Kick-off: upright axis module

Builders of pick-and-place gantries are asking us for a ready-made vertical axis. We will develop a belt-driven linear axis module that they bolt to their own gantry and run from their own cabinet. Plan for 400 a year. Strokes vary by order; this memo describes the common one.

What it must do, standing upright:
- Carry 20 kg over at least 850 mm of travel, at 1 m/s, accelerating upward at 5 m/s².
- Bear 1,330 N along the travel at the tool face when a tool presses or jams.
- Repeat within 0.1 mm.
- Hold its load with the power off, and stop safely if control is lost at full speed.
- When retracted, leave the tool face no more than 280 mm below the middle of the mounting pattern, and nothing else lower, so that the gantry can cross over fixtures.

Interfaces, fixed by our customers:
- Gantry: eight M8 screws, two rows 75 mm apart, at 41 and 106 mm either side of the middle.
- Tool: four M6 threads on 64 by 28 mm.
- Accessories along the moving part: two slots for M6 hammer nuts (framing slot 8), 40 mm apart.
- Supply: 220 V single-phase servo drive, 750 W; 24 V for signals. All leads must unplug.

Limits: 1,600 mm end to end, 170 mm out from the gantry face, 500 mm across with everything fitted, and 28 kg, which two fitters can lift. It works indoors, dry, up to 40 °C, behind a fence; IP20 is enough. Expect two shifts for five years, about 20,000 hours. A customer's fitter must be able to change the belt without taking the motor off its drive.

Works cost should stay under 1,600 euros.

We have our own machining, fabrication and assembly shops. Regular suppliers cover castings, mouldings, sheet metal, extrusions, gears, heat treatment, grinding and finishing, and the usual catalogue components.

## Design

**Getting out of the way of the fixtures**

The 280 mm retraction limit settles the layout. A fixed beam with a travelling carriage would always hang its full length below the gantry. So the drive head is bolted to the gantry, and the beam slides through it with the tool on its end.

A closed belt round the beam's two ends would put the motor on the beam. Motor and gearbox weigh about 5.1 kg, a quarter of the payload, and their leads would flex at every stroke. Instead I clamp an open belt at both ends of the beam and lead it up over a pulley in the head. The motor stands still, and a longer stroke needs only more beam, belt, and rail with its fixings.

The beam is 1,320 mm long, 22 pitches of a 60 mm rail. Taking off the 262 mm carriage and two 19 mm buffers leaves 1,020 mm between stops. The limit sensors switch 35 mm before each stop, so 950 mm is usable. With two 50 mm end blocks the module is 1,420 mm long. A carriage 200 mm longer would spread the guide blocks further, but leave the retracted tool face at 335 mm instead of 235, over the 280 limit.

**What hangs on the belt**

The beam has a section of about 1,380 mm² and weighs 4.9 kg. Two rails add 3.2 kg, and end blocks, clamps, nut strips and belt about 2.2 kg. With the payload, 30.3 kg hangs on the belt: 297 N. Through a 10:1 gearbox the motor's rotor feels like another 12 kg or so. Accelerating upward therefore takes 30.3 × 14.8 + 12 × 5 = 508 N.

The pulley has 40 teeth at 5 mm, so one turn is 200 mm and the pitch radius 31.8 mm. A 750 W motor gives 2.39 Nm at 3,000 rpm. At 10:1 and 95 % efficiency that is 22.7 Nm, or 713 N at 1.0 m/s. A 5:1 gearbox would give only 357 N; 15:1 would run at 0.67 m/s.

The 1,330 N peak needs 42 Nm at the pulley, or 4.5 Nm from the motor, a short overload. The drive's torque limit is set there. The pulley's 8 mm key sees 42,300 / 14 = 3.0 kN, or 36 MPa on its 3 by 28 mm flank. A backlash-free jaw coupling of 60 Nm joins pulley shaft and gearbox. Its clamping hubs carry the torque without play, and keys back them up. Holding the load takes 297 × 0.0318 / 10 = 0.94 Nm at the motor, so I order one with a brake of about 3 Nm.

Motor, gearbox and pulley lie in one line across the beam. A right-angle gearbox would be shorter but dearer, and in line the module measures 440 mm of the 500 allowed. The cost aim decides for the straight one.

**Bending the belt up and down again**

Two rollers hold the belt down on either side of the pulley, which gives about 160 degrees of wrap, some 18 teeth. Near the end of travel the short run of belt takes most of any thrust. I therefore set 1,300 N of tension, so that the slack side does not lift; the tight side then sees up to 2.6 kN.

The rollers are 50 mm in diameter. Ordinary steel cords want 60 mm on the belt's back. A 60 mm roller at the same place along the belt, its axle 5 mm higher, would come within 58.8 mm of the pulley's axis at the inner end of its adjustment, where roller, belt and pulley need 62.8 mm. I keep the head short and order high-flex cords.

One roller's axle lies in slots and is pushed by two M6 screws, 6 mm either way. The pulley is a stock one without flanges; the rollers' flanges guide the belt. The pulley shaft runs in two 6005 bearings, the rear one located and the front one free to float. At the set tension each carries up to 1.33 kN. Against a rating of 11.2 kN that is nearly 600 million turns, over 30,000 hours at 300 rpm.

**Rails beside the belt**

Rails on the beam's top face would put the deck above their 24 mm blocks and the mounting face at 174 mm; the limit is 170. They would also leave no width for the belt. I sink them into the flanks, and the module stands 151 mm deep. Thrust at the tool acts 28 mm from the belt's cords: 37 Nm over blocks 178 mm apart, about 105 N a block.

The beam is an aluminium extrusion, because 528 m a year pays for a die and every stroke is sawn from the same bar. Rail seats and shoulders are then milled in one set-up. The far side plate seats against its blocks and is dowelled to the deck. The near one floats into place on its blocks before it is tightened, so the two rails do not fight.

Housing, deck and side plates are milled from aluminium, about 3.9 kg together. In steel they would add some 7 kg and break the mass limit. A cast housing would still need its bearing seats, end faces, foot and mounting face machined, so at this volume I mill it from billet. The tunnel is cut first, so that the walls have settled before the bearing seats are bored. Rollers, axles, shaft and bushes are turned; bracket and cams are laser cut, since 400 sets do not pay for press tools.

**When control is lost**

At the torque limit the loaded beam, going down at full speed, brakes at (1,330 − 297) / 42 = 25 m/s², which takes 20 mm. With 6 ms for sensor and drive to react it stops in 26 mm, 9 mm short of the buffer. If it runs on at full speed into the stop, about 22 J goes into a polyurethane buffer; falling freely over those last 35 mm would add 297 × 0.035 = 10 J. Squeezed by an estimated 8 mm, it peaks near 2 × 22 / 0.008 = 5.5 kN. With the fall's 10 J both grow by √(32 / 22), to about 9.6 mm and 6.6 kN if the buffer is linear; its screw heads lie 12 mm deep. The belt clamp's top plate carries a rib that butts on the end block, so its screws need not hold this by friction.

**Leads, assembly and the belt change**

Power, encoder and three sensors each end in a keyed socket on a bracket behind the carriage. A clip on the gearbox adapter holds the motor's leads, and none of them flexes.

The belt is laid over the pulley while the housing is open below, and the rollers slide in from both ends. The deck closes the housing. This head is lowered onto the far side plate, the near one is fitted, the belt's tails are clamped, and the belt is tensioned. Coupling, gearbox and motor follow. The eight deck screws stay clear of the adapter, so the head lifts off with its drive complete when the belt is changed.

**Against the brief**

- Payload and acceleration: met, 508 N needed of 713 N.
- Travel: met, 950 mm. Speed: met, 1.0 m/s.
- Retracted tool face: met, 235 mm. Nothing else lower: met, the head's tension screws reach at most 147 mm.
- 1,330 N at the tool: pressing down, met for motor, key and coupling, as the weight supplies 297 N of it; to be tested for the gearbox, the high-flex belt and its clamps. Pulling up against a jam, missed: the torque limit leaves 1,330 − 297 = 1,033 N. For pulling up it must rise to 1,330 + 297 = 1,627 N; gearbox, belt, clamps and tension have to be worked out for that, and more tension shortens the bearings' life.
- Repeatability: to be tested. Five arcminutes of gearbox play is 0.046 mm at the belt.
- Holding with power off, and the runaway stop: to be tested.
- Size: met, 1,420 by 151 by 440 mm. Mass: met, 22 to 24 kg.
- Gantry, tool and slot patterns, supply and plugs: met, with eight M8 at 41 and 106 mm in rows 75 mm apart, four M6 on 64 by 28 mm, two slots 40 mm apart, a 220 V motor, 24 V sensors and five plugs. The motor's earth wire is no supply lead: it only joins motor and bracket, and stays screwed on so that it comes off only with a tool.
- Belt change: met. With plugs and earth wire off and the head lifted, the new belt is threaded over the pulley from below; the roof leaves 4 mm above it.
- 20,000 hours: to be tested; belt and guides decide it, and with the higher torque limit the pulley's bearings too. At some 1,600 N of tension their 33,000 hours at 300 rpm fall to about 18,000. That is enough only if starts and pauses keep the mean speed under 300 × 18,000 / 20,000 = 270 rpm, which must be checked on the customers' cycles.
- 40 °C: to be tested. The roller bearings' press fit in aluminium slackens as it warms, and at the loose end of its tolerances it is gone at about 35 °C. The model has only the press fit so far; before release the outer rings must also get retaining compound. Even at 5 MPa it holds each ring with π × 40 × 11 × 5 = 6.9 kN, against the 2 × 2.6 × sin 40° / 2 = 1.7 kN that the tight belt puts on it. A worn bearing then comes out only with heat.
- IP20: to be tested. There are no bellows, so dust reaches the belt.
- Cost: not costed; suppliers' prices and our shop hours have to be added up against the 1,600 euros before release. The in-line gearbox, stock pulley, extruded beam and laser-cut sheet serve it.

Two dangers remain. The brake acts through the belt, so a broken belt drops the beam. The gaps between carriage and end blocks can also trap a hand. Both rely on the fence. For anyone inside it, a spring-applied clamp in the carriage must grip a rail whenever the power is off, and a switch on the fence's gate must cut that power. The clamp's force, release and room have to be worked out. The payload is rated only with the beam upright.

The model that follows has neither this clamp nor parts worked out for the higher torque limit yet; both must be made before release.

design.py (build123d, millimetres) builds the pieces and their assembly, and ends with product, the parts list, where each made piece names the folder of its shop programs. Part 1 of 2:

FILE: design.py
"""Cantilever linear axis, 80 class, with an omega belt drive: the head is bolted to a gantry and the beam travels."""
import math
from functools import cache

from build123d import *


BOTH = (-1, 1)
UP = (Align.CENTER, Align.CENTER, Align.MIN)
DOWN = (Align.CENTER, Align.CENTER, Align.MAX)
LEAD_IN = 0.5

# ISO metric threads, and holes for ISO 4762 screws
PITCH = {3: 0.5, 4: 0.7, 5: 0.8, 6: 1, 8: 1.25, 12: 1.75}
TAP_DRILL = {3: 2.5, 4: 3.3, 5: 4.2, 6: 5, 8: 6.8, 12: 10.2}
CLEAR = {3: 3.4, 4: 4.5, 5: 5.5, 6: 6.6}
HEAD_D = {3: 5.5, 4: 7, 5: 8.5, 6: 10}
SINK_D = {3: 6, 4: 7.5, 5: 9.5, 6: 11}
SINK_DEPTH = {4: 4.4, 5: 5.4, 6: 6.4}
KEY_AF = {3: 2.5, 4: 3, 5: 4, 6: 5}
RUN_ON = 2.5  # pitches of drilled hole under a blind thread
REAM_STOCK, REAM_RUN_ON = 0.2, 0.6

# Beam
BEAM_L, BEAM_W, BEAM_H = 1320, 80, 62
RAIL_Z = 32
RECESS_H, RECESS_Y = 36, 24
SEAT_W, SEAT_Y = 16, 23.5
RAIL_SHOULDER_H, RAIL_SHOULDER_T, RAIL_SHOULDER_STOCK = 3, 4, 0.5  # each rail's reference edge
CHANNEL_W, CHANNEL_Z = 46, 55
PORT_Y, PORT_Z, PORT_SLIT, PORT_THREAD = 32, (6, 55), 2.2, 14
BEAM_WALL, BEAM_R = 3, 0.5
STRIP_SLOT = (5, 2.5, 9, 5.3)  # opening, lip, width and depth of a T-slot
FRAME_SLOT, FRAME_SLOT_Y = (8.2, 2.2, 16.5, 6.8), 20  # slot 8 of European framing, for its M6 hammer nuts, 40 apart
CAM_SLOT, CAM_Z = (3.4, 1.6, 5.9, 2.4), 9
CHAMBER_Y, CHAMBER_Z, CHAMBER_WAIST = 21, (11.5, 52), 13

# Size 15 ball guide, low series
RAIL_L, RAIL_W, RAIL_H, RAIL_PITCH, RAIL_HOLES, RAIL_SINK, RAIL_EDGE = 1318, 15, 12.5, 60, 22, 5.3, 0.5
BLOCK_L, BLOCK_BODY, BLOCK_W, BLOCK_H, BLOCK_GAP = 57, 40, 34, 24, 4.5
BLOCK_X, BLOCK_THREAD, BLOCK_SINK, NIPPLE_H = 89, 6, 5.4, 18.5
BLOCK_HOLES = (26, 26)
STRIP_L, STRIP_W, STRIP_T = 1316, 7.938, 4
BLOCK_Y = SEAT_Y + BLOCK_H
RAIL_SHOULDER_Z = RAIL_Z - RAIL_W / 2
RAIL_XS = [(k - (RAIL_HOLES - 1) / 2) * RAIL_PITCH for k in range(RAIL_HOLES)]

# HTD 5M belt and its stock pulley (ISO 13050)
BELT_L, BELT_W, BELT_Z, BELT_PITCH = 1400, 40, 60, 5
BELT_BACK, TOOTH_H, TOOTH_R, CORD_LINE = 1.5, 2.06, 1.49, 0.57
TEETH = 40
TRAVEL_PER_TURN = TEETH * BELT_PITCH
PITCH_R = TRAVEL_PER_TURN / math.tau
PULLEY_R = PITCH_R - CORD_LINE
PULLEY_W, PULLEY_BORE = 44, 28
HTD_DEPTH, HTD_R, HTD_FLARE, HTD_TIP_R = 2.16, 1.56, 6, 0.48  # the pulley's groove

# End block and belt clamp; x runs outward from the beam's end
END_L, END_BEVEL, CORNER_R, CORNER_DEPTH, UPPER_NOTCH_W = 50, 1.5, 5.5, 6, 10
PILOT_L, PILOT_PLAY, PILOT_R = 3, 0.3, 2
TOOL_Y, TOOL_Z, TOOL_THREAD = 32, (17, 45), 14
CLAMP_XS, CLAMP_Y, CLAMP_THREAD = (6, 23, 40), 25.5, 11
SEAT_POCKET_L, SEAT_POCKET_W, SEAT_POCKET_R = 43, 41, 3.5
END_HOLLOW, END_HOLLOW_R = (36, 44, 44), 7  # lightening pocket in the underside
BASE_PLAY, BASE_R, GROOVE_D, GROOVE_DEPTH, GROOVES = 0.2, 4, 3.175, 2.2, 8
TOP_W, TOP_T, TOP_BEVEL = 62, 8, 4
BELT_SQUEEZE = 0.2
BUFFER_L, BUFFER_W, BUFFER_SCREW_Y = 19, 54, 15
BUFFER_FOOT, BUFFER_THREAD = 4, 7
BASE_T = BELT_Z - BELT_BACK - CHAMBER_Z[1]
RIB_H = BEAM_H - BELT_Z + BELT_SQUEEZE

# Carriage; x runs from its middle
HEAD_X = 194  # where the carriage stands on the beam
CARRIAGE_L, CARRIAGE_W, DECK_Z, DECK_T = 262, 120, 63, 10
SIDE_Z, SIDE_GAP = 14, 1
NOTCH_X, NOTCH_Z, NOTCH_R = (-63, 39), 18, 7  # room for the sensors' nuts
LEDGE_XS, LEDGE_Y, LEDGE_THREAD = (-116, -53, 53, 116), 54, 13.5
REAR_LEDGE_XS = (-116, -65, 65, 116)  # clear of the adapter's ears
BLOCK_FLOAT = 0.5  # over the near blocks
DOWEL_D, DOWEL_TIGHT_D, DOWEL_SLIP_D, DOWEL_SLOT_L, DOWEL_L, DOWEL_DEPTH = 6, 5.98, 6.03, 8, 12, 6.5
WINDOW_L, WINDOW_R = 190, 7
HEAD_Z = DECK_Z + DECK_T
HALF_STROKE = BEAM_L / 2 - BUFFER_L - CARRIAGE_L / 2
OVERTRAVEL = 35  # from a limit sensor's signal to the buffer; the loaded beam, going down at full speed, stops in 26
HALF_WORKING_STROKE = HALF_STROKE - OVERTRAVEL

# Drive head
HEAD_W, HEAD_TOP, COVER_T = 98, 151, 7
TUNNEL_W, ROOF_T, COVER_PILOT = 50, 6, 1.5
PULLEY_Z, ROLLER_X = 108, 62
MOUNT_XS, MOUNT_Y, MOUNT_THREAD = (-106, -41, 41, 106), 37.5, 16
COVER_Y, COVER_ZS, COVER_THREAD = 38, (96, 133), 9
FOOT_SCREWS, FOOT_THREAD = ((-112, 43.5), (-42, 37), (42, 37), (112, 43.5)), 13.5
FOOT_DOWELS = ((-100, 42), (100, 42))
VENT_L, VENT_H = 66, 2.5
TAKE_UP, TENSION_Y, TENSION_L, TENSION_HOLE = 6, 35, 70, 12.5
AXLE_SCREW_L, AXLE_SCREW_CLEAR = 12, 36
MOUTH_D, MOUTH_DEPTH = 50, 6.5
FRONT_CLIP = (50, 53, 2, 2.15, 4.6)  # DIN 472: bore, groove, thickness, groove width, section
REAR_CLIP = (47, 49.5, 1.75, 1.85, 4.4)  # DIN 472
SHAFT_CLIP = (25, 23.9, 1.2, 1.3, 3)  # DIN 471
LID_D, LID_T, LID_BOSS_D, LID_BOSS_H = 49.8, 2, 36, 3
HOUSING_L = CARRIAGE_L - 2 * COVER_T
HOUSING_H = HEAD_TOP - HEAD_Z

# Pulley shaft; y runs from the beam's middle toward the motor
MAIN_BEARING, ROLLER_BEARING = (25, 47, 12, 32), (17, 40, 12, 24.4)  # 6005 and 6203: bore, outside, width, inner ring
SPACER_D, SPACER_L, SPACER_BORE, COLLAR_L = 31, 4, 25.1, 6.5
SHAFT_SEAT_D, PULLEY_SEAT_D, SHAFT_D, SHAFT_END_D = 25.01, 27.98, 24, 19.99  # bearings k6, pulley g6, coupling h6
CLIP_LAND, SHAFT_END_L, CENTRE_DEPTH, SEAT_LEAD_IN = 3.5, 17, 3, 2
KEY_W, KEY_H, KEY_L, KEY_DEPTH, KEYWAY_TO = 8, 7, 36, 4, 17.3  # DIN 6885 A
DRIVE_KEY, DRIVE_KEY_DEPTH, DRIVE_KEY_Z, END_KEY_L = (6, 6, 28), 3.5, -22, 14  # DIN 6885 A on the gearbox's shaft; a shorter one on the pulley shaft's end
FRONT_BEARING_Y = -PULLEY_W / 2 - SPACER_L - MAIN_BEARING[2]
REAR_BEARING_Y = PULLEY_W / 2 + COLLAR_L
REAR_CLIP_Y = REAR_BEARING_Y + MAIN_BEARING[2]
SHAFT_FRONT = FRONT_BEARING_Y - CLIP_LAND
PULLEY_SEAT_Y = LEAD_IN - PULLEY_W / 2

# Backlash-free jaw coupling, size 24, short clamping hubs
COUPLING_D, COUPLING_HUB_L, COUPLING_GAP, COUPLING_KEYWAY_TO = 55, 18, 18, 12.8
COUPLING_SCREW, SLIT_W = (20, 7), 1.5  # from the axis, and its head's seat from the slit
JAWS, JAW_H, JAW_ROOT_D, JAW_LEAD_IN, SPIDER_T, SPIDER_BORE = 4, 16, 34, 1, 14, 27
COUPLING_L = 2 * COUPLING_HUB_L + COUPLING_GAP
JAW_ANGLE = 90 / JAWS

ROLLER_D, ROLLER_W, ROLLER_BORE, ROLLER_SEAT_D = 50, 44, 35, 39.97
ROLLER_FLANGE_D, TREAD_W, FLANGE_FLARE = 54, 41, 0.4
AXLE_D, AXLE_L, AXLE_PLAY, AXLE_LEAD_IN, AXLE_GROOVE_D, AXLE_GROOVE_W = 12, 96, 0.02, 1, 10, 7
AXLE_HEAD_D, AXLE_HEAD_H, AXLE_SINK_D = 14, 3, 14.5
SLOT_PLAY = 0.2
BUSH_D, BUSH_BORE, BUSH_FLANGE_D, BUSH_FLANGE_T, RING_EDGE = 17.01, 12.05, 22, 2.9, 0.3
AXLE_Z = BELT_Z + ROLLER_D / 2
AXLE_SHOULDER_Y = AXLE_L / 2 - AXLE_HEAD_H

# Adapter, gearbox and motor: 80 frame, 90 bolt circle
FRAME, FRAME_CORNER_D, BOLT_CIRCLE = 80, 104, 90
ADAPTER_L, ADAPTER_FLANGE, SCOOP, SCOOP_R, SCOOP_SINK = 75, 11, 16, 8, 1
EAR_L, EAR_T, EAR_R, EAR_SCREW, EAR_THREAD = 116, 10, 4, (50, 12), 12
DECK_RELIEF, ADAPTER_SPIGOT = (5.5, 12), (66, 3)
RECESS_DEPTH, SPIGOT_PLAY, CAVITY_D = 3.5, 0.04, 59  # a close register, as the coupling takes only 0.1 of offset
GEARBOX_L, GEARBOX_D, GEARBOX_FLANGE, GEARBOX_CONE = 100, 72, 11, (66, 86)
GEARBOX_SPIGOT, GEARBOX_SHAFT, GEARBOX_SHOULDER, RATIO = (70, 3), (20, 40), 4, 10
HUB_SCREW = (5, 14, 84)
SUN_D, PLANET_D, PLANET_PIN, GEAR_Z, GEAR_W = 6, 24, 10, 34, 16  # pitch cylinders
OUTPUT_BEARING, OUTPUT_BEARING_ZS, INPUT_BEARING, INPUT_BEARING_Z = (25, 47, 12), (1, 14), (30, 47, 9), 66
GEAR_ROOM, CARRIER_D, HUB_D, HUB_Z = (26, 58), 48, 38, (76, 92)
MOTOR_L, MOTOR_W, MOTOR_FLANGE, MOTOR_CAP, MOTOR_NOTCH = 156, 74, 8, 10, 14
MOTOR_SPIGOT, MOTOR_SHAFT, MOTOR_BORE = (70, 3), (19, 35), 62
DRIVE_BEARING, DRIVE_BEARING_Z, TAIL_BEARING, TAIL_BEARING_Z = (20, 42, 12), 1, (12, 32, 10), 124
STACK_Z, STATOR_BORE, AIR_GAP, WINDING_L, WINDING_D = (26, 84), 38, 0.5, 10, (42, 58)
BRAKE_Z, DISC_Z, DISC_D, BRAKE_GAP = (97, 123), (101, 104), 48, 0.2
ENCODER_Z, ENCODER_ROOM_D, BOARD_D, BOARD_T, POST_H, POST_R = 136, 54, 46, 1.6, 6, 19
POWER_OUTLET, ENCODER_OUTLET, OUTLET = (105, 8), (132, -12), (14, 16, 22)  # far side
MOTOR_EARTH, MOTOR_EARTH_THREAD = (18, 34), 9.5  # far side
MOTOR_TORQUE, MOTOR_RPM, EFFICIENCY, BELT_LIMIT, PAYLOAD = 2.39, 3000, 0.95, 1330, 20
BOLT = BOLT_CIRCLE / 2 * math.cos(math.radians(45))
EAR_H = FRAME - 2 * SCOOP
ADAPTER_Y = HEAD_W / 2
GEARBOX_Y = ADAPTER_Y + ADAPTER_L
MOTOR_Y = GEARBOX_Y + GEARBOX_L
COUPLING_Y = GEARBOX_Y - GEARBOX_SHOULDER - COUPLING_L
SHAFT_REAR = COUPLING_Y + SHAFT_END_L
END_KEY_Y = COUPLING_Y + SHAFT_END_L / 2

# Sensors, cams and sockets on the far side
SHEET_T, BEND_R = 2.66, 3
BRACKET_X, BRACKET_Z, BRACKET_REACH, BRACKET_SCREWS, BRACKET_R = (-62, 124), (1, 56), 62, ((-40, 36), (BLOCK_X, 36)), 3
HOME_X, LIMIT_X, SENSOR_L, SENSOR_GAP, SENSOR_HOLE = -48, 24, 40, 1, 8.3
SOCKETS = ((17, 22, 41), (12, 29, 14), (8, 52, 46), (8, 52, 28), (8, 52, 10))  # power, encoder, three sensors: thread, out from the side plate, height
CONNECTORS = {17: (21, 4, 21, 40), 12: (18, 6, 15, 36), 8: (13, 4, 10, 28)}  # by thread: the nut's flats and height, the plug's diameter and length
SOCKET_L, SOCKET_PLAY, SOCKET_WALL, PLUG_GRIP = 16, 0.3, 1.5, 6
LEAD_CLIP_D, LEAD_CLIP_W, LEAD_CLIP_T, LEAD_CLIP_REACH, LEAD_CLIP_Y, LEAD_CLIP_THREAD = 14, 10, 1.5, 16, 112, 8
EARTH_SCREW, WASHER_T, LUG_T, LUG_L, LUG_BARREL = (0, 27), 0.5, 0.8, 14, 4
CAM_L, CAM_W, CAM_T, CAM_R, CAM_SCREW = 60, 10, SHEET_T, 2, 20  # it covers its sensor until the buffer is fully squeezed
CSK_D, CSK_H, CSK_KEY, SQUARE_NUT = 6.72, 1.86, 2, (5.5, 1.8)
SENSOR_XS = (HOME_X, -LIMIT_X, LIMIT_X)
CAM_X = HALF_WORKING_STROKE + LIMIT_X + CAM_L / 2


def facing(point, normal, x_dir=None):
    """A place whose z axis points along normal."""
    return Location(Plane(point, x_dir or ((0, 1, 0) if normal[0] else (1, 0, 0)), normal))


def grid(us, vs):
    return [(u, v) for u in us for v in vs]


def mirrored(value):
    return (-value, value)


@cache
def tapped(d, depth):
    """The room of a blind tapped hole, down from z = 0."""
    return Solid.make_cylinder(d / 2, depth, -Plane.XY) + Solid.make_cylinder(TAP_DRILL[d] / 2, depth + RUN_ON * PITCH[d], -Plane.XY)


@cache
def bored(d, depth):
    """The room of a fitted hole with its lead-in, down from z = 0."""
    return Solid.make_cylinder(d / 2, depth, -Plane.XY) + Solid.make_cone(d / 2 + LEAD_IN, d / 2, LEAD_IN, -Plane.XY)


@cache
def sunk(d, through, depth=None):
    """The room of a counterbored hole for a cap screw, down from z = 0."""
    return Solid.make_cylinder(CLEAR[d] / 2, through, -Plane.XY) + Solid.make_cylinder(SINK_D[d] / 2, depth or SINK_DEPTH[d], -Plane.XY)


@cache
def dowel_hole(d):
    """The room of a reamed dowel hole, with the drill's run-on."""
    return bored(d, DOWEL_DEPTH) + drilled(DOWEL_D - REAM_STOCK, DOWEL_DEPTH + REAM_RUN_ON)


def drilled(d, depth):
    return Solid.make_cylinder(d / 2, depth, -Plane.XY)


def section(points):
    """A half section through (radius, z), to revolve about z."""
    return Plane.XZ * Face(Wire.make_polygon([(r, z, 0) for r, z in points]))


def ring_section(bore, outside, length, edge=RING_EDGE):
    a, b = bore / 2, outside / 2
    return section([(a + edge, 0), (b - edge, 0), (b, edge), (b, length - edge), (b - edge, length), (a + edge, length), (a, length - edge), (a, edge)])


def t_slot(opening, lip, width, depth):
    """A T-slot whose mouth lies on y = 0 and which runs in toward +y."""
    half = [(opening / 2, -1), (opening / 2, lip), (width / 2, lip), (width / 2, lip + depth)]
    return Face(Wire.make_polygon([(x, y, 0) for x, y in half + [(-x, y) for x, y in reversed(half)]]))


# ---------------------------------------------------------------- beam and guide

@cache
def beam_section():
    """The extruded section, across (y, z)."""
    low, high = CHAMBER_Z
    boss = STRIP_SLOT[2] / 2 + BEAM_WALL
    well = FRAME_SLOT_Y - FRAME_SLOT[2] / 2 - BEAM_WALL
    chamber = [(well, BEAM_WALL), (well, low), (CHAMBER_Y, low), (CHAMBER_Y, RAIL_Z - boss), (CHAMBER_WAIST, RAIL_Z - boss),
               (CHAMBER_WAIST, RAIL_Z + boss), (CHAMBER_Y, RAIL_Z + boss), (CHAMBER_Y, high)]
    with BuildSketch() as profile:
        Rectangle(BEAM_W, BEAM_H, align=(Align.CENTER, Align.MIN))
        with Locations(*[(s * BEAM_W / 2, RAIL_Z) for s in BOTH]):
            Rectangle(BEAM_W - 2 * RECESS_Y, RECESS_H, mode=Mode.SUBTRACT)
        with Locations((0, BEAM_H)):
            Rectangle(CHANNEL_W, 2 * (BEAM_H - CHANNEL_Z), mode=Mode.SUBTRACT)
        Polygon(*chamber, *[(-y, z) for y, z in reversed(chamber)], align=None, mode=Mode.SUBTRACT)
        with Locations(*[(y, RAIL_SHOULDER_Z + RAIL_SHOULDER_STOCK) for y in mirrored(RECESS_Y)]):
            Rectangle(2 * (SEAT_Y + RAIL_SHOULDER_H - RECESS_Y), RAIL_SHOULDER_T + RAIL_SHOULDER_STOCK, align=(Align.CENTER, Align.MAX))
        for s in BOTH:
            add(Pos(s * RECESS_Y, RAIL_Z) * Rot(0, 0, 90 * s) * t_slot(STRIP_SLOT[0], STRIP_SLOT[1] + RECESS_Y - SEAT_Y, *STRIP_SLOT[2:]), mode=Mode.SUBTRACT)
            add(Pos(s * BEAM_W / 2, CAM_Z) * Rot(0, 0, 90 * s) * t_slot(*CAM_SLOT), mode=Mode.SUBTRACT)
            add(Pos(s * FRAME_SLOT_Y, 0) * t_slot(*FRAME_SLOT), mode=Mode.SUBTRACT)
        fillet(profile.vertices(), BEAM_R)
        with Locations(*grid(mirrored(PORT_Y), PORT_Z)):
            Circle(TAP_DRILL[5] / 2, mode=Mode.SUBTRACT)
        with Locations(*[(s * PORT_Y, BEAM_H) for s in BOTH]):
            Rectangle(PORT_SLIT, 2 * (BEAM_H - PORT_Z[1]), mode=Mode.SUBTRACT)
    return profile.face()


def make_beam():
    profile = Plane.YZ * beam_section()
    with BuildPart() as beam:
        extrude(profile, BEAM_L / 2, both=True)
        with Locations(*[(0, y, RAIL_SHOULDER_Z) for y in mirrored(BEAM_W / 2)]):  # both rail seats and their shoulders, parallel within 0.02
            Box(BEAM_L, BEAM_W - 2 * SEAT_Y, SEAT_W, align=UP, mode=Mode.SUBTRACT)
        with Locations(*[facing((s * BEAM_L / 2, y, z), (s, 0, 0)) for s in BOTH for y, z in grid(mirrored(PORT_Y), PORT_Z)]):
            add(drilled(5, PORT_THREAD), mode=Mode.SUBTRACT)
    return beam.part


def make_nut_strip():
    with BuildPart() as strip:
        Box(STRIP_L, STRIP_W, STRIP_T, align=DOWN)
        with Locations(*[(x, 0) for x in RAIL_XS]):
            Hole(4 / 2)
    return strip.part


def rail_section(play=0.0):
    """The rail across (y, z), with its waist between the ball tracks."""
    w, h = RAIL_W / 2 + play, RAIL_H + play
    half = [(w - RAIL_EDGE, 0), (w, RAIL_EDGE), (w, 4), (w - 2, 6 + play), (w - 2, 8 - play), (w, 10 - play), (w, h - 1), (w - 1, h)]
    return Plane.YZ * Face(Wire.make_polygon([(y, z, 0) for y, z in half + [(-y, z) for y, z in reversed(half)]]))


def make_rail():
    with BuildPart() as rail:
        extrude(rail_section(), RAIL_L / 2, both=True)
        with Locations(*[(x, 0, RAIL_H) for x in RAIL_XS]):
            CounterBoreHole(CLEAR[4] / 2, SINK_D[4] / 2, RAIL_SINK)
    return rail.part


def block_holes():
    return grid(mirrored(BLOCK_HOLES[0] / 2), mirrored(BLOCK_HOLES[1] / 2))


def make_ball_block():
    """Steel body between two end caps with wipers; z = 0 is the rail's foot."""
    with BuildPart() as block:
        with Locations((0, 0, BLOCK_GAP)):
            Box(BLOCK_BODY, BLOCK_W, BLOCK_H - BLOCK_GAP, align=UP)
            Box(BLOCK_L, BLOCK_W - 1, BLOCK_H - BLOCK_GAP - 0.5, align=UP)
        extrude(rail_section(0.04), BLOCK_L, both=True, mode=Mode.SUBTRACT)
        with Locations(*[(x, y, BLOCK_H) for x, y in block_holes()]):
            add(drilled(4, BLOCK_THREAD), mode=Mode.SUBTRACT)
        with Locations(facing((BLOCK_L / 2, 0, NIPPLE_H), (1, 0, 0))):
            add(drilled(4, 6), mode=Mode.SUBTRACT)
    return block.part


def make_grease_nipple():
    with BuildPart() as nipple:
        revolve(section([(0, -4), (2, -4), (2, 4.5), (2.6, 5.5), (2.6, 6.5), (1.5, 8), (0, 8)]), Axis.Z)
        with BuildSketch():
            RegularPolygon(3.5, 6, major_radius=False)
        extrude(amount=3)
    return nipple.part


# ---------------------------------------------------------------- belt and its clamps

def make_belt():
    """The belt between its clamps, z = 0 on its back."""
    count = round(BELT_L / BELT_PITCH)
    with BuildPart() as belt:
        with BuildSketch(Plane.XZ):
            Rectangle(BELT_L, BELT_BACK, align=(Align.CENTER, Align.MAX))
            with Locations((0, TOOTH_R - TOOTH_H - BELT_BACK)), GridLocations(BELT_PITCH, 0, count, 1):
                Circle(TOOTH_R)
        extrude(amount=BELT_W / 2, both=True)
    return belt.part


def belt_path(depth):
    """The omega under both rollers and over the pulley, at a depth below the belt's back."""
    rise, reach = PULLEY_Z - AXLE_Z, ROLLER_D / 2 + BELT_BACK + PULLEY_R
    lean = math.acos(reach / math.hypot(ROLLER_X, rise)) - math.atan2(rise, ROLLER_X)
    small, large = ROLLER_D / 2 + depth, PULLEY_R + BELT_BACK - depth
    on_pulley = [Vector(s * large * math.cos(lean), PULLEY_Z + large * math.sin(lean)) for s in BOTH]
    on_roller = [Vector(s * (ROLLER_X - small * math.cos(lean)), AXLE_Z - small * math.sin(lean)) for s in BOTH]
    under = [Vector(s * ROLLER_X, AXLE_Z - small) for s in BOTH]
    return Wire([Edge.make_tangent_arc(under[0], (1, 0), on_roller[0]), Edge.make_line(on_roller[0], on_pulley[0]),
                 Edge.make_three_point_arc(on_pulley[0], (0, PULLEY_Z + large), on_pulley[1]), Edge.make_line(on_pulley[1], on_roller[1]),
                 Edge.make_tangent_arc(on_roller[1], on_roller[1] - on_pulley[1], under[1])])


def make_belt_loop():
    """The stretch of the same belt that is in the head at any moment"""
    back, land, cords = belt_path(0), belt_path(BELT_BACK), belt_path(BELT_BACK - CORD_LINE)
    band = Face(Wire([*back.edges(), *land.edges(), *[Edge.make_line(back @ k, land @ k) for k in (0, 1)]]))
    count = int(cords.length / 2 / BELT_PITCH) - 2
    spots = [0.5 + k * BELT_PITCH / cords.length for k in range(-count, count + 1)]
    teeth = [cords @ u + (cords % u).cross(Vector(0, 0, 1)) * (CORD_LINE + TOOTH_H - TOOTH_R) for u in spots]
    with BuildPart() as loop:
        with BuildSketch(Plane.XZ):
            add(band)
            with Locations(*teeth):
                Circle(TOOTH_R)
        extrude(amount=BELT_W / 2, both=True)
        split(bisect_by=Plane.XY.offset(BELT_Z))
    return loop.part


def make_end_block():
    low, high = CHAMBER_Z
    with BuildPart() as block:
        Box(END_L, BEAM_W, BEAM_H, align=(Align.MIN, Align.CENTER, Align.MIN))
        chamfer(block.edges().filter_by(Axis.X).group_by(Axis.Z)[-1], END_BEVEL)
        with BuildSketch(Plane.YZ):  # pilot in the beam's chamber
            with Locations((0, (low + high) / 2)):
                RectangleRounded(2 * (CHAMBER_WAIST - PILOT_PLAY), high - low - 2 * PILOT_PLAY, PILOT_R)
        extrude(amount=-PILOT_L)
        chamfer(block.faces().sort_by(Axis.X)[0].edges(), LEAD_IN)
        with BuildSketch(Plane.YZ.offset(END_L)):  # notches for the screw heads; the upper ones lie under a lip
            with Locations(*[(y, 0) for y in mirrored(BEAM_W / 2)]):
                RectangleRounded(2 * (BEAM_W / 2 - PORT_Y + CORNER_R), 2 * (PORT_Z[0] + CORNER_R), CORNER_R)
            with Locations(*[(y, PORT_Z[1]) for y in mirrored(BEAM_W / 2)]):
                SlotCenterToCenter(BEAM_W - 2 * PORT_Y, UPPER_NOTCH_W)
        extrude(amount=-CORNER_DEPTH, mode=Mode.SUBTRACT)
        with BuildSketch(Plane.XY.offset(high)):  # pocket for the base plate, open toward the beam
            RectangleRounded(2 * SEAT_POCKET_L, SEAT_POCKET_W, SEAT_POCKET_R)
        extrude(amount=BEAM_H - high, mode=Mode.SUBTRACT)
        with BuildSketch():
            with Locations((END_L / 2, 0)):
                RectangleRounded(*END_HOLLOW[:2], END_HOLLOW_R)
        extrude(amount=END_HOLLOW[2], mode=Mode.SUBTRACT)
        with Locations(*[facing((END_L, y, z), (1, 0, 0)) for y, z in grid(mirrored(PORT_Y), PORT_Z)]):
            add(drilled(CLEAR[5], END_L), mode=Mode.SUBTRACT)
        with Locations(*[facing((END_L, y, z), (1, 0, 0)) for y, z in grid(mirrored(TOOL_Y), TOOL_Z)]):  # tool face
            add(tapped(6, TOOL_THREAD), mode=Mode.SUBTRACT)
        with Locations(*[(x, y, BEAM_H) for x, y in grid(CLAMP_XS, mirrored(CLAMP_Y))]):
            add(tapped(4, CLAMP_THREAD), mode=Mode.SUBTRACT)
    return block.part


def groove_xs():
    return [(k + 0.5) * BELT_PITCH for k in range(GROOVES)]


def make_base_plate():
    """Toothed for the HTD 5M belt; it bears on the beam's end"""
    with BuildPart() as plate:
        with BuildSketch() as outline:
            Rectangle(SEAT_POCKET_L - BASE_PLAY, SEAT_POCKET_W - 2 * BASE_PLAY, align=(Align.MIN, Align.CENTER))
            fillet(outline.vertices().group_by(Axis.X)[-1], BASE_R)
        extrude(amount=BASE_T)
        with BuildSketch(Plane.XZ):
            with Locations(*[(x, BASE_T) for x in groove_xs()]):
                SlotOverall(2 * GROOVE_DEPTH, GROOVE_D, rotation=90)
        extrude(amount=SEAT_POCKET_W, both=True, mode=Mode.SUBTRACT)
    return plate.part


def make_top_plate():
    """Its rib presses the belt into the base plate, and butts on the pocket's end wall, which takes the buffer's blow; z = 0 lies on the end block."""
    with BuildPart() as plate:
        Box(END_L, TOP_W, TOP_T, align=(Align.MIN, Align.CENTER, Align.MIN))
        chamfer(plate.edges().filter_by(Axis.X).group_by(Axis.Z)[-1], TOP_BEVEL)
        with BuildSketch() as rib:
            Rectangle(SEAT_POCKET_L, BELT_W, align=(Align.MIN, Align.CENTER))
            fillet(rib.vertices().group_by(Axis.X)[-1], BASE_R)
        extrude(amount=-RIB_H)
        with Locations(*[(x, y, TOP_T) for x, y in grid(CLAMP_XS, mirrored(CLAMP_Y))]):
            add(sunk(4, TOP_T), mode=Mode.SUBTRACT)
        with Locations(*[facing((0, y, TOP_T / 2), (-1, 0, 0)) for y in mirrored(BUFFER_SCREW_Y)]):
            add(tapped(3, BUFFER_THREAD), mode=Mode.SUBTRACT)
    return plate.part


def make_buffer():
    """A runaway at full speed and load, 22 J, squeezes it by 8 with 5.5 kN; its screws' heads lie 12 deep. z = 0 lies on the top plate's end."""
    with BuildPart() as buffer:
        Box(BUFFER_W, TOP_T, BUFFER_L, align=UP)
        with Locations(*[(x, 0, BUFFER_L) for x in mirrored(BUFFER_SCREW_Y)]):
            CounterBoreHole(CLEAR[3] / 2, SINK_D[3] / 2, BUFFER_L - BUFFER_FOOT)
    return buffer.part


# ---------------------------------------------------------------- carriage

def block_screws():
    """(x, z) of the eight screws of one side."""
    return [(s * BLOCK_X + x, RAIL_Z + z) for s in BOTH for x, z in block_holes()]


def make_side_plate(ledge_xs, over_blocks):
    """A plate as it stands on the far side; its shoulder lies over the blocks' reference edge."""
    inner, outer, shoulder = BEAM_W / 2 + SIDE_GAP, CARRIAGE_W / 2, RAIL_Z + BLOCK_W / 2 + over_blocks
    with BuildPart() as plate:
        with BuildSketch(Plane.YZ):
            Polygon((BLOCK_Y, SIDE_Z), (outer, SIDE_Z), (outer, DECK_Z), (inner, DECK_Z), (inner, shoulder), (BLOCK_Y, shoulder), align=None)
        extrude(amount=CARRIAGE_L / 2, both=True)
        with Locations(*[facing((x, outer, z), (0, 1, 0)) for x, z in block_screws()]):
            add(sunk(4, outer - BLOCK_Y, BLOCK_SINK), mode=Mode.SUBTRACT)
        with Locations(*[(x, LEDGE_Y, DECK_Z) for x in ledge_xs]):
            add(tapped(5, LEDGE_THREAD), mode=Mode.SUBTRACT)
    return plate.part


def make_front_side_plate():
    """The following side: without dowels, and with its shoulder clear of the blocks, it finds its place on them before its screws are tightened."""
    return make_side_plate(LEDGE_XS, BLOCK_FLOAT)


def make_rear_side_plate():
    """The master side, seated on its blocks' reference edge and dowelled to the deck; it carries the sensor bracket"""
    blank, outer, (left, right) = make_side_plate(REAR_LEDGE_XS, 0), CARRIAGE_W / 2, NOTCH_X
    with BuildPart() as plate:
        add(blank)
        with Locations(*[(x, LEDGE_Y, DECK_Z) for x in mirrored(BLOCK_X)]):
            add(dowel_hole(DOWEL_TIGHT_D), mode=Mode.SUBTRACT)
        with Locations(*[facing((x, outer, z), (0, 1, 0)) for x, z in (*BRACKET_SCREWS, EARTH_SCREW)]):
            add(drilled(4, outer - BLOCK_Y), mode=Mode.SUBTRACT)
        with BuildSketch(Plane.XZ.offset(-outer)):
            with Locations((left, NOTCH_Z)):
                RectangleRounded(right - left, NOTCH_Z, NOTCH_R, align=(Align.MIN, Align.MAX))
        extrude(amount=outer - BLOCK_Y, mode=Mode.SUBTRACT)
    return plate.part


def foot_screws():
    return [(x, s * y) for x, y in FOOT_SCREWS for s in BOTH]


def deck_screws():
    return [(x, -LEDGE_Y) for x in LEDGE_XS] + [(x, LEDGE_Y) for x in REAR_LEDGE_XS]


def make_deck():
    """Each pair of dowels slips into one round hole and one slot."""
    with BuildPart() as deck:
        with BuildSketch():
            Rectangle(CARRIAGE_L, CARRIAGE_W)
            RectangleRounded(WINDOW_L, TUNNEL_W, WINDOW_R, mode=Mode.SUBTRACT)
        extrude(amount=DECK_T)
        with Locations(*[(x, y, DECK_T) for x, y in deck_screws()]):
            add(sunk(5, DECK_T), mode=Mode.SUBTRACT)
        with Locations(*[facing((x, y, 0), (0, 0, -1)) for x, y in foot_screws()]):
            add(sunk(5, DECK_T), mode=Mode.SUBTRACT)
        with Locations(facing((-BLOCK_X, LEDGE_Y, 0), (0, 0, -1)), (*FOOT_DOWELS[0], DECK_T)):
            add(dowel_hole(DOWEL_SLIP_D), mode=Mode.SUBTRACT)
        for mouth in (facing((BLOCK_X, LEDGE_Y, 0), (0, 0, -1)), Pos(*FOOT_DOWELS[1], DECK_T)):
            with BuildSketch(mouth):
                SlotOverall(DOWEL_SLOT_L, DOWEL_SLIP_D)
            extrude(amount=-DOWEL_DEPTH, mode=Mode.SUBTRACT)
            chamfer(deck.edges(Select.LAST).group_by(mouth.z_axis)[-1], LEAD_IN)
    return deck.part


# ---------------------------------------------------------------- drive head

def front_groove_y():
    """Where the front circlip's groove ends, on the cover's face."""
    return -HEAD_W / 2 + MOUTH_DEPTH - LID_T


def make_housing():
    """A tunnel, open below and at both ends; z = 0 lies on the deck."""
    side, end, bore_z, axle_z = HEAD_W / 2, HOUSING_L / 2, PULLEY_Z - HEAD_Z, AXLE_Z - HEAD_Z
    with BuildPart() as housing:
        Box(HOUSING_L, HEAD_W, HOUSING_H, align=UP)
        Box(HOUSING_L, TUNNEL_W, HOUSING_H - ROOF_T, align=UP, mode=Mode.SUBTRACT)
        Box(VENT_L, side, VENT_H, align=(Align.CENTER, Align.MAX, Align.MIN), mode=Mode.SUBTRACT)
        with Locations(facing((0, side, bore_z), (0, 1, 0))):  # H7 seats of both 6005 bearings
            add(bored(ADAPTER_SPIGOT[0], RECESS_DEPTH), mode=Mode.SUBTRACT)
            with Locations((0, 0, -RECESS_DEPTH)):
                add(bored(MAIN_BEARING[1], HEAD_W), mode=Mode.SUBTRACT)
        with Locations(facing((0, -side, bore_z), (0, -1, 0))):
            add(bored(MOUTH_D, MOUTH_DEPTH), mode=Mode.SUBTRACT)
        for clip, y in ((FRONT_CLIP, front_groove_y()), (REAR_CLIP, REAR_BEARING_Y), (REAR_CLIP, REAR_CLIP_Y + REAR_CLIP[3])):
            with Locations(facing((0, y, bore_z), (0, 1, 0))):
                add(drilled(clip[1], clip[3]), mode=Mode.SUBTRACT)
        with BuildSketch(Plane.XZ):  # slots of the tension roller's axle
            with Locations((-ROLLER_X, axle_z)):
                SlotCenterToCenter(2 * TAKE_UP, AXLE_D + SLOT_PLAY)
        extrude(amount=side, both=True, mode=Mode.SUBTRACT)
        with Locations(facing((ROLLER_X, -side, axle_z), (0, -1, 0))):
            add(bored(AXLE_D, HEAD_W), mode=Mode.SUBTRACT)
        with BuildSketch(Plane.XZ.offset(-side)):  # seats of the axles' heads
            with Locations((-ROLLER_X, axle_z)):
                SlotCenterToCenter(2 * TAKE_UP, AXLE_SINK_D)
            with Locations((ROLLER_X, axle_z)):
                Circle(AXLE_SINK_D / 2)
        extrude(amount=side - AXLE_SHOULDER_Y, mode=Mode.SUBTRACT)
        with Locations(*[facing((s * end, y, axle_z), (s, 0, 0)) for s in BOTH for y in mirrored(TENSION_Y)]):  # screws of both axles
            add(drilled(CLEAR[6], AXLE_SCREW_CLEAR), mode=Mode.SUBTRACT)
            add(drilled(6, end - ROLLER_X), mode=Mode.SUBTRACT)
        with Locations(*[(x, y, HOUSING_H) for x, y in grid(MOUNT_XS, mirrored(MOUNT_Y))]):  # mounting face
            add(tapped(8, MOUNT_THREAD), mode=Mode.SUBTRACT)
        with Locations(*[facing((s * end, y, z - HEAD_Z), (s, 0, 0)) for s in BOTH for y, z in grid(mirrored(COVER_Y), COVER_ZS)]):
            add(tapped(4, COVER_THREAD), mode=Mode.SUBTRACT)
        with Locations(*[facing((x, y, 0), (0, 0, -1)) for x, y in foot_screws()]):
            add(tapped(5, FOOT_THREAD), mode=Mode.SUBTRACT)
        with Locations(*[facing((x, y, 0), (0, 0, -1)) for x, y in FOOT_DOWELS]):
            add(dowel_hole(DOWEL_TIGHT_D), mode=Mode.SUBTRACT)
        with Locations(*[facing((x, side, bore_z + z), (0, 1, 0)) for x, z in ear_screws()]):
            add(tapped(6, EAR_THREAD), mode=Mode.SUBTRACT)
    return housing.part


def make_end_cover(tension_holes=()):
    """z = 0 lies on the housing, y = 0 on the deck; the spigot underneath enters the tunnel."""
    with BuildPart() as cover:
        Box(HEAD_W, HOUSING_H, COVER_T, align=(Align.CENTER, Align.MIN, Align.MIN))
        with BuildSketch():
            with Locations((0, (HOUSING_H - ROOF_T) / 2)):
                RectangleRounded(TUNNEL_W - 2 * PILOT_PLAY, HOUSING_H - ROOF_T - 2 * PILOT_PLAY, PILOT_R)
        extrude(amount=-COVER_PILOT)
        chamfer(cover.faces().sort_by(Axis.Z)[0].edges(), LEAD_IN)
        with Locations(*[(x, z - HEAD_Z, COVER_T) for x, z in grid(mirrored(COVER_Y), COVER_ZS)]):
            add(sunk(4, COVER_T), mode=Mode.SUBTRACT)
        for x in tension_holes:
            with Locations((x, AXLE_Z - HEAD_Z, COVER_T)):
                add(drilled(TENSION_HOLE, COVER_T), mode=Mode.SUBTRACT)
    return cover.part


def make_plain_cover():
    return make_end_cover()


def make_tension_cover():
    """It comes off over the tension screws and their lock nuts."""
    return make_end_cover(mirrored(TENSION_Y))


def make_bearing_cover():
    rim, boss, top = LID_D / 2, LID_BOSS_D / 2, LID_T + LID_BOSS_H
    with BuildPart() as cover:
        revolve(section([(0, 0), (rim - LEAD_IN, 0), (rim, LEAD_IN), (rim, LID_T), (boss, LID_T), (boss, top - LEAD_IN), (boss - LEAD_IN, top), (0, top)]), Axis.Z)
    return cover.part


def pulley_groove():
    """One HTD 5M groove, centred on +x: a round seat, and flanks that flare from it."""
    centre, flare = Vector(PULLEY_R - HTD_DEPTH + HTD_R, 0), math.radians(HTD_FLARE)
    feet = [centre + Vector(-math.sin(flare), s * math.cos(flare)) * HTD_R for s in BOTH]
    tips = [foot + Vector(math.cos(flare), s * math.sin(flare)) * HTD_R for foot, s in zip(feet, BOTH)]
    seat = Edge.make_three_point_arc(feet[0], centre - Vector(HTD_R, 0), feet[1])
    return Face(Wire([seat, *Wire.make_polygon([feet[1], tips[1], tips[0], feet[0]], close=False).edges()]))


def make_pulley():
    """A stock pulley of 40 teeth, bought with its bore and keyway"""
    groove = pulley_groove()
    with BuildPart() as pulley:
        with BuildSketch() as teeth:
            Circle(PULLEY_R)
            with PolarLocations(0, TEETH):
                add(groove, mode=Mode.SUBTRACT)
            fillet([v for v in teeth.vertices() if Vector(v).length > PULLEY_R - 0.01], HTD_TIP_R)
        extrude(amount=PULLEY_W / 2, both=True)
        with Locations(*[facing((0, 0, s * PULLEY_W / 2), (0, 0, s)) for s in BOTH]):
            add(bored(PULLEY_BORE, PULLEY_W / 2), mode=Mode.SUBTRACT)
        Box(KEYWAY_TO, KEY_W, PULLEY_W, align=(Align.MIN, Align.CENTER, Align.CENTER), mode=Mode.SUBTRACT)
    return pulley.part


def shaft_keyways():
    """(seat, width, depth, length, middle) for the pulley and for the coupling."""
    return [(PULLEY_SEAT_D, KEY_W, KEY_DEPTH, KEY_L, 0), (SHAFT_END_D, DRIVE_KEY[0], DRIVE_KEY_DEPTH, END_KEY_L, END_KEY_Y)]


def shaft_grooves():
    return [(FRONT_BEARING_Y - SHAFT_CLIP[3], FRONT_BEARING_Y), (REAR_CLIP_Y, REAR_CLIP_Y + SHAFT_CLIP[3])]


def make_pulley_shaft():
    """Its seats step down both ways from the collar, so that nothing passes over another's seat"""
    seat, pulley, collar, body, end = SHAFT_SEAT_D / 2, PULLEY_SEAT_D / 2, SPACER_D / 2, SHAFT_D / 2, SHAFT_END_D / 2
    centre, land, c = CENTRE_DEPTH * math.tan(math.radians(30)), REAR_CLIP_Y + CLIP_LAND, LEAD_IN
    with BuildPart() as shaft:
        revolve(section([(0, SHAFT_FRONT + CENTRE_DEPTH), (centre, SHAFT_FRONT), (seat - c, SHAFT_FRONT), (seat, SHAFT_FRONT + c), (seat, PULLEY_SEAT_Y),
                         (pulley, PULLEY_SEAT_Y + SEAT_LEAD_IN), (pulley, PULLEY_W / 2), (collar, PULLEY_W / 2),
                         (collar, REAR_BEARING_Y), (seat, REAR_BEARING_Y), (seat, land - (seat - body)), (body, land), (body, COUPLING_Y), (end, COUPLING_Y),
                         (end, SHAFT_REAR - c), (end - c, SHAFT_REAR), (centre, SHAFT_REAR), (0, SHAFT_REAR - CENTRE_DEPTH)]), Axis.Z)
        for front, rear in shaft_grooves():
            revolve(section([(SHAFT_CLIP[1] / 2, front), (collar, front), (collar, rear), (SHAFT_CLIP[1] / 2, rear)]), Axis.Z, mode=Mode.SUBTRACT)
        for d, width, depth, length, middle in shaft_keyways():
            with BuildSketch(Plane.YZ.offset(d / 2 - depth)):
                with Locations((0, middle)):
                    SlotOverall(length, width, rotation=90)
            extrude(amount=depth, mode=Mode.SUBTRACT)
    return shaft.part


def make_key(width, height, length):
    with BuildPart() as key:
        with BuildSketch(Plane.YZ):
            SlotOverall(length, width, rotation=90)
        extrude(amount=height)
    return key.part


def jaw_outline():
    """One jaw of the coupling, centred on +x."""
    root, rim = ([Vector(d / 2, 0).rotate(Axis.Z, k * JAW_ANGLE / 2) for k in (-1, 0, 1)] for d in (JAW_ROOT_D, COUPLING_D - 2 * LEAD_IN))
    return Face(Wire([Edge.make_three_point_arc(*root), Edge.make_three_point_arc(*rim), *[Edge.make_line(root[k], rim[k]) for k in (0, 2)]]))


def make_coupling_hub():
    """Keyway toward +x, slit toward -x; its screw comes from +y"""
    jaw, (offset, seat) = jaw_outline(), COUPLING_SCREW
    with BuildPart() as hub:
        revolve(ring_section(GEARBOX_SHAFT[0], COUPLING_D, COUPLING_HUB_L, LEAD_IN), Axis.Z)
        with BuildSketch(Plane.XY.offset(COUPLING_HUB_L)):
            with PolarLocations(0, JAWS, start_angle=JAW_ANGLE):
                add(jaw)
        extrude(amount=JAW_H)
        chamfer(hub.edges().group_by(Axis.Z)[-1], JAW_LEAD_IN)
        with BuildSketch():
            Rectangle(COUPLING_KEYWAY_TO, DRIVE_KEY[0], align=(Align.MIN, Align.CENTER))
            Rectangle(COUPLING_D, SLIT_W, align=(Align.MAX, Align.CENTER))
        extrude(amount=COUPLING_HUB_L, mode=Mode.SUBTRACT)
        with Locations(facing((-offset, seat, COUPLING_HUB_L / 2), (0, 1, 0))):
            Cylinder(SINK_D[6] / 2, COUPLING_D, align=UP, mode=Mode.SUBTRACT)
            add(drilled(CLEAR[6], seat), mode=Mode.SUBTRACT)
            add(drilled(6, COUPLING_D), mode=Mode.SUBTRACT)
    return hub.part


def make_coupling_spider():
    """Its eight arms fill the gaps between the jaws of both hubs"""
    jaw = jaw_outline()
    with BuildPart() as spider:
        with BuildSketch():
            Circle(COUPLING_D / 2 - 2 * LEAD_IN)
            Circle(SPIDER_BORE / 2, mode=Mode.SUBTRACT)
            with PolarLocations(0, 2 * JAWS, start_angle=JAW_ANGLE):
                add(jaw, mode=Mode.SUBTRACT)
        extrude(amount=SPIDER_T / 2, both=True)
    return spider.part


def plain_ring(bore, outside, length):
    with BuildPart() as ring:
        revolve(ring_section(bore, outside, length), Axis.Z)
    return ring.part


def make_pulley_spacer():
    return plain_ring(SPACER_BORE, SPACER_D, SPACER_L)


def make_roller_bush():
    """Pressed into a bearing's inner ring; its flange, under z = 0, keeps the roller off the tunnel's wall"""
    bore, seat, flange, length, foot, c = BUSH_BORE / 2, BUSH_D / 2, BUSH_FLANGE_D / 2, ROLLER_BEARING[2], -BUSH_FLANGE_T, LEAD_IN
    with BuildPart() as bush:
        revolve(section([(bore + c, foot), (flange - c, foot), (flange, foot + c), (flange, 0), (seat, 0), (seat, length - c), (seat - c, length),
                         (bore + c, length), (bore, length - c), (bore, foot + c)]), Axis.Z)
    return bush.part


def make_roller():
    """Its flanges guide the belt onto the pulley; P7 seats for two 6203 bearings"""
    half, seat, flange, c = ROLLER_W / 2, ROLLER_SEAT_D / 2, ROLLER_FLANGE_D / 2, LEAD_IN
    upper = [(ROLLER_D / 2, TREAD_W / 2), (flange, TREAD_W / 2 + FLANGE_FLARE), (flange, half - RING_EDGE), (flange - RING_EDGE, half),
             (seat + c, half), (seat, half - c), (seat, half - ROLLER_BEARING[2]), (ROLLER_BORE / 2, half - ROLLER_BEARING[2])]
    with BuildPart() as roller:
        revolve(section(upper + [(r, -z) for r, z in reversed(upper)]), Axis.Z)
    return roller.part


def make_roller_axle():
    """It goes in from the far side, any way round, up to its head; the screws' tips bear in its two grooves."""
    shank, groove, head, half, c = (AXLE_D - AXLE_PLAY) / 2, AXLE_GROOVE_D / 2, AXLE_HEAD_D / 2, AXLE_L / 2, AXLE_LEAD_IN
    with BuildPart() as axle:
        revolve(section([(0, -half), (shank - c, -half), (shank, c - half), (shank, AXLE_SHOULDER_Y), (head, AXLE_SHOULDER_Y), (head, half), (0, half)]), Axis.Z)
        for z in mirrored(TENSION_Y):
            front, rear = z - AXLE_GROOVE_W / 2, z + AXLE_GROOVE_W / 2
            revolve(section([(groove, front), (head, front), (head, rear), (groove, rear)]), Axis.Z, mode=Mode.SUBTRACT)
    return axle.part


# ---------------------------------------------------------------- adapter, gearbox and motor; z runs toward the motor's rear

def ear_screws():
    return grid(mirrored(EAR_SCREW[0]), mirrored(EAR_SCREW[1]))


def frame_bolts():
    return grid(mirrored(BOLT), mirrored(BOLT))


@cache
def frame_outline():
    """The 80 flange, its corners turned off."""
    return Face.make_rect(FRAME, FRAME) & Face(Wire.make_circle(FRAME_CORNER_D / 2))


def make_adapter():
    """It houses the coupling. Its spigot centres it in the housing; its H7 recess takes the gearbox's 70 spigot."""
    scoop_end, (spigot_d, spigot) = ADAPTER_L - ADAPTER_FLANGE, ADAPTER_SPIGOT
    with BuildPart() as adapter:
        with BuildSketch():
            add(frame_outline())
        extrude(amount=ADAPTER_L)
        for s in BOTH:
            with BuildSketch(Plane.XZ.offset(s * FRAME / 2)):
                with Locations(*[(x, 0) for x in mirrored(FRAME / 2 + SCOOP)]):
                    RectangleRounded(4 * SCOOP, 2 * scoop_end, SCOOP_R)
            extrude(amount=-s * SCOOP, mode=Mode.SUBTRACT)
        with BuildSketch():
            RectangleRounded(EAR_L, EAR_H, EAR_R)
        extrude(amount=EAR_T)
        with Locations((0, FRAME / 2, 0)):  # clears the deck
            Box(FRAME, 2 * DECK_RELIEF[0], DECK_RELIEF[1], align=UP, mode=Mode.SUBTRACT)
        Cylinder((spigot_d - SPIGOT_PLAY) / 2, spigot, align=DOWN)
        chamfer(adapter.faces().sort_by(Axis.Z)[0].edges(), LEAD_IN)
        with Locations((0, 0, ADAPTER_L)):
            add(bored(GEARBOX_SPIGOT[0], RECESS_DEPTH), mode=Mode.SUBTRACT)
            add(drilled(CAVITY_D, ADAPTER_L + spigot), mode=Mode.SUBTRACT)
        with Locations(*[(x, y, ADAPTER_L) for x, y in frame_bolts()]):
            add(drilled(CLEAR[6], ADAPTER_FLANGE), mode=Mode.SUBTRACT)
        with Locations(*[(x, y, scoop_end + SCOOP_SINK) for x, y in frame_bolts()]):
            add(drilled(SINK_D[6], SCOOP), mode=Mode.SUBTRACT)
        with Locations(*[(x, y, EAR_T) for x, y in ear_screws()]):
            add(drilled(CLEAR[6], EAR_T), mode=Mode.SUBTRACT)
        with Locations(facing((FRAME / 2, -LEAD_CLIP_REACH, LEAD_CLIP_Y - ADAPTER_Y), (1, 0, 0))):  # for the leads' clip
            add(tapped(4, LEAD_CLIP_THREAD), mode=Mode.SUBTRACT)
    return adapter.part


def make_gearbox_case():
    spigot, body, corner, ring = GEARBOX_SPIGOT[0] / 2 - 0.01, GEARBOX_D / 2, FRAME_CORNER_D / 2, SUN_D / 2 + PLANET_D + 0.1
    seat, mouth, (floor, roof), recess = OUTPUT_BEARING[1] / 2, OUTPUT_BEARING[0] / 2 + 0.5, GEAR_ROOM, GEARBOX_L - MOTOR_SPIGOT[1] - 1
    with BuildPart() as case:
        revolve(section([(mouth, -GEARBOX_SPIGOT[1]), (spigot, -GEARBOX_SPIGOT[1]), (spigot, 0), (corner, 0), (corner, GEARBOX_FLANGE), (body, GEARBOX_FLANGE),
                         (body, GEARBOX_CONE[0]), (corner, GEARBOX_CONE[1]), (corner, GEARBOX_L), (MOTOR_SPIGOT[0] / 2, GEARBOX_L),
                         (MOTOR_SPIGOT[0] / 2, recess), (seat, recess), (seat, roof), (ring, roof), (ring, floor), (seat, floor),
                         (seat, OUTPUT_BEARING_ZS[0]), (mouth, OUTPUT_BEARING_ZS[0])]), Axis.Z)
        Box(FRAME, FRAME, 3 * GEARBOX_L, mode=Mode.INTERSECT)
        with Locations(*[(x, y, z) for x, y in frame_bolts() for z in (GEARBOX_FLANGE, GEARBOX_L)]):
            add(drilled(6, GEARBOX_FLANGE + 1), mode=Mode.SUBTRACT)
        with Locations(facing((FRAME / 2, *HUB_SCREW[1:]), (1, 0, 0))):  # way to the input clamp
            add(drilled(12, FRAME / 2), mode=Mode.SUBTRACT)
    return case.part

def make_gearbox_output():
    """Output shaft with its keyway, and planet carrier"""
    shaft, tip, seat, step = GEARBOX_SHAFT[0] / 2, -GEARBOX_SHAFT[1], OUTPUT_BEARING[0] / 2, -GEARBOX_SHOULDER
    shoulder, carrier, floor, face = SPACER_D / 2, CARRIER_D / 2, GEAR_ROOM[0], GEAR_Z - 0.5
    with BuildPart() as output:
        revolve(section([(0, tip), (shaft - 1, tip), (shaft, tip + 1), (shaft, step), (seat, step), (seat, floor),
                         (shoulder, floor), (shoulder, floor + 1), (carrier, floor + 1), (carrier, face), (0, face)]), Axis.Z)
        with Locations((0, 0, face)), PolarLocations((SUN_D + PLANET_D) / 2, 3):
            Cylinder(PLANET_PIN / 2, GEAR_W + 1, align=UP)
        with BuildSketch(Plane.XZ.offset(shaft - DRIVE_KEY_DEPTH)):
            with Locations((0, DRIVE_KEY_Z)):
                SlotOverall(DRIVE_KEY[2], DRIVE_KEY[0], rotation=90)
        extrude(amount=DRIVE_KEY_DEPTH, mode=Mode.SUBTRACT)
    return output.part


def make_gearbox_input():
    """Sun, and the clamping hub for the motor's 19 shaft"""
    gear, seat, hub, bore = SUN_D / 2 - 0.1, INPUT_BEARING[0] / 2, HUB_D / 2, MOTOR_SHAFT[0] / 2
    neck, floor = GEAR_Z + GEAR_W + 4, GEARBOX_L - MOTOR_SHAFT[1] - 1
    with BuildPart() as sun:
        revolve(section([(0, GEAR_Z), (gear, GEAR_Z), (gear, neck), (seat, neck), (seat, HUB_Z[0]), (hub, HUB_Z[0]), (hub, HUB_Z[1]),
                         (bore, HUB_Z[1]), (bore, floor), (0, floor)]), Axis.Z)
        with Locations((0, 0, GEARBOX_L - MOTOR_SHAFT[1])):
            Box(SLIT_W, FRAME, MOTOR_SHAFT[1], align=(Align.CENTER, Align.MIN, Align.MIN), mode=Mode.SUBTRACT)
        with Locations(facing(HUB_SCREW, (1, 0, 0))):
            Cylinder(SINK_D[5] / 2, FRAME, align=UP, mode=Mode.SUBTRACT)
            add(drilled(CLEAR[5], HUB_SCREW[0]), mode=Mode.SUBTRACT)
            add(drilled(5, FRAME), mode=Mode.SUBTRACT)
    return sun.part


def motor_outline(ribbed):
    """The square body; its corners are notched for the flange's screws."""
    a, b = MOTOR_W / 2, MOTOR_W / 2 - MOTOR_NOTCH
    half = [(a, b), (a - 3.5, b), (a - 3.5, b + 2.5), (b + 6, b + 2.5)] if ribbed else [(a, b), (b + 4, b)]
    corner = [Vector(p) for p in half + [(y, x) for x, y in reversed(half)]]
    return Face(Wire.make_polygon([p.rotate(Axis.Z, turn) for turn in range(0, 360, 90) for p in corner]))


def make_motor_case():
    length, bore, nose = MOTOR_L - MOTOR_CAP, MOTOR_BORE / 2, -MOTOR_SPIGOT[1]
    mouth, front, front_end = DRIVE_BEARING[0] / 2 + 0.5, DRIVE_BEARING[1] / 2, DRIVE_BEARING_Z + DRIVE_BEARING[2]
    throat, rear, rear_end = TAIL_BEARING[0] / 2 + 2, TAIL_BEARING[1] / 2, TAIL_BEARING_Z + TAIL_BEARING[2]
    with BuildPart() as case:
        extrude(frame_outline(), MOTOR_FLANGE, dir=(0, 0, 1))
        extrude(motor_outline(True), length, dir=(0, 0, 1))
        Cylinder(MOTOR_SPIGOT[0] / 2 - 0.01, MOTOR_SPIGOT[1], align=DOWN)
        with Locations(*[(MOTOR_W / 2, -up, z) for z, up in (POWER_OUTLET, ENCODER_OUTLET)]):
            Box(*OUTLET, align=(Align.MIN, Align.CENTER, Align.CENTER))
        revolve(section([(0, nose), (mouth, nose), (mouth, DRIVE_BEARING_Z), (front, DRIVE_BEARING_Z), (front, front_end), (bore, front_end),
                         (bore, TAIL_BEARING_Z), (rear, TAIL_BEARING_Z), (rear, rear_end), (throat, rear_end), (throat, ENCODER_Z),
                         (ENCODER_ROOM_D / 2, ENCODER_Z), (ENCODER_ROOM_D / 2, length), (0, length)]), Axis.Z, mode=Mode.SUBTRACT)
        with Locations(*[(x, y, MOTOR_FLANGE) for x, y in frame_bolts()]):
            add(drilled(CLEAR[6], MOTOR_FLANGE), mode=Mode.SUBTRACT)
        with Locations(facing((MOTOR_W / 2, *MOTOR_EARTH), (1, 0, 0))):
            add(drilled(4, MOTOR_EARTH_THREAD), mode=Mode.SUBTRACT)
    return case.part


def make_motor_cap():
    with BuildPart() as cap:
        extrude(motor_outline(False), MOTOR_CAP, dir=(0, 0, 1))
        chamfer(cap.faces().sort_by(Axis.Z)[-1].edges(), 1)
        Cylinder(ENCODER_ROOM_D / 2, MOTOR_CAP - 2, align=UP, mode=Mode.SUBTRACT)
    return cap.part


def make_motor_stator():
    """Lamination stack with its end windings"""
    front, rear = STACK_Z
    with BuildPart() as stator:
        for (inside, outside), overhang in (((STATOR_BORE, MOTOR_BORE), 0), (WINDING_D, WINDING_L)):
            with BuildSketch(Plane.XY.offset(front - overhang)):
                Circle(outside / 2)
                Circle(inside / 2, mode=Mode.SUBTRACT)
            extrude(amount=rear - front + 2 * overhang)
    return stator.part


def make_motor_rotor():
    """Shaft, magnets, brake disc and the encoder's magnet"""
    steps = [(MOTOR_SHAFT[0], -MOTOR_SPIGOT[1]), (DRIVE_BEARING[0], DRIVE_BEARING_Z + DRIVE_BEARING[2]), (DRIVE_BEARING[0] + 4, STACK_Z[0]),
             (STATOR_BORE - 2 * AIR_GAP, STACK_Z[1]), (TAIL_BEARING[0] + 6, DISC_Z[0]), (DISC_D, DISC_Z[1]),
             (TAIL_BEARING[0] + 4, TAIL_BEARING_Z), (TAIL_BEARING[0], ENCODER_Z + POST_H - 2)]  # diameter, and where it ends
    start = -MOTOR_SHAFT[1]
    with BuildPart() as rotor:
        for d, end in steps:
            with Locations((0, 0, start)):
                Cylinder(d / 2, end - start, align=UP)
            start = end
        chamfer(rotor.faces().sort_by(Axis.Z)[0].edges(), 1)
    return rotor.part


def make_motor_brake():
    """Coil body, armature and pressure plate round the disc"""
    (front, rear), plate, armature = BRAKE_Z, DISC_Z[0] - BRAKE_GAP, DISC_Z[1] + BRAKE_GAP
    outside, well, bore = MOTOR_BORE / 2, DISC_D / 2 + 1, TAIL_BEARING[0] / 2 + 4
    with BuildPart() as brake:
        revolve(section([(bore + 3, front), (outside, front), (outside, rear), (bore, rear), (bore, armature), (well, armature), (well, plate), (bore + 3, plate)]), Axis.Z)
    return brake.part


def make_encoder_board():
    """Round board on three posts, its sensor chip over the shaft's end"""
    with BuildPart() as board:
        with Locations((0, 0, ENCODER_Z)), PolarLocations(POST_R, 3):
            Cylinder(2.5, POST_H, align=UP)
        with Locations((0, 0, ENCODER_Z + POST_H)):
            Cylinder(BOARD_D / 2, BOARD_T, align=UP)
            Box(5, 6, 1, align=DOWN)
        with Locations((12, 0, ENCODER_Z + POST_H + BOARD_T)):  # header for the lead
            Box(6, 14, 4, align=UP)
    return board.part


# ---------------------------------------------------------------- sensors and sockets

def make_sensor_bracket():
    """y = 0 lies on the rear side plate; the bent leg carries the sockets"""
    (left, right), (low, high) = BRACKET_X, BRACKET_Z
    with BuildPart() as bracket:
        with BuildSketch(Plane.XY.offset(low)) as profile:
            Polygon((left, 0), (right, 0), (right, BRACKET_REACH), (right - SHEET_T, BRACKET_REACH), (right - SHEET_T, SHEET_T), (left, SHEET_T), align=None)
            fillet(profile.vertices().sort_by_distance((right, 0))[0], BEND_R + SHEET_T)
            fillet(profile.vertices().sort_by_distance((right - SHEET_T, SHEET_T))[0], BEND_R)
        extrude(amount=high - low)
        fillet(bracket.edges().filter_by(Axis.Y).group_by(Axis.X)[0] + bracket.edges().filter_by(Axis.X).group_by(Axis.Y)[-1], BRACKET_R)
        with BuildSketch(Plane.XZ):
            with Locations(*[(x, CAM_Z) for x in SENSOR_XS]):
                Circle(SENSOR_HOLE / 2)
            with Locations(*BRACKET_SCREWS, EARTH_SCREW):
                Circle(CLEAR[4] / 2)
        extrude(amount=-SHEET_T, mode=Mode.SUBTRACT)
        with BuildSketch(Plane.YZ.offset(right)):
            for d, y, z in SOCKETS:
                with Locations((y, z)):
                    Circle((d + SOCKET_PLAY) / 2)
        extrude(amount=-SHEET_T, mode=Mode.SUBTRACT)
    return bracket.part
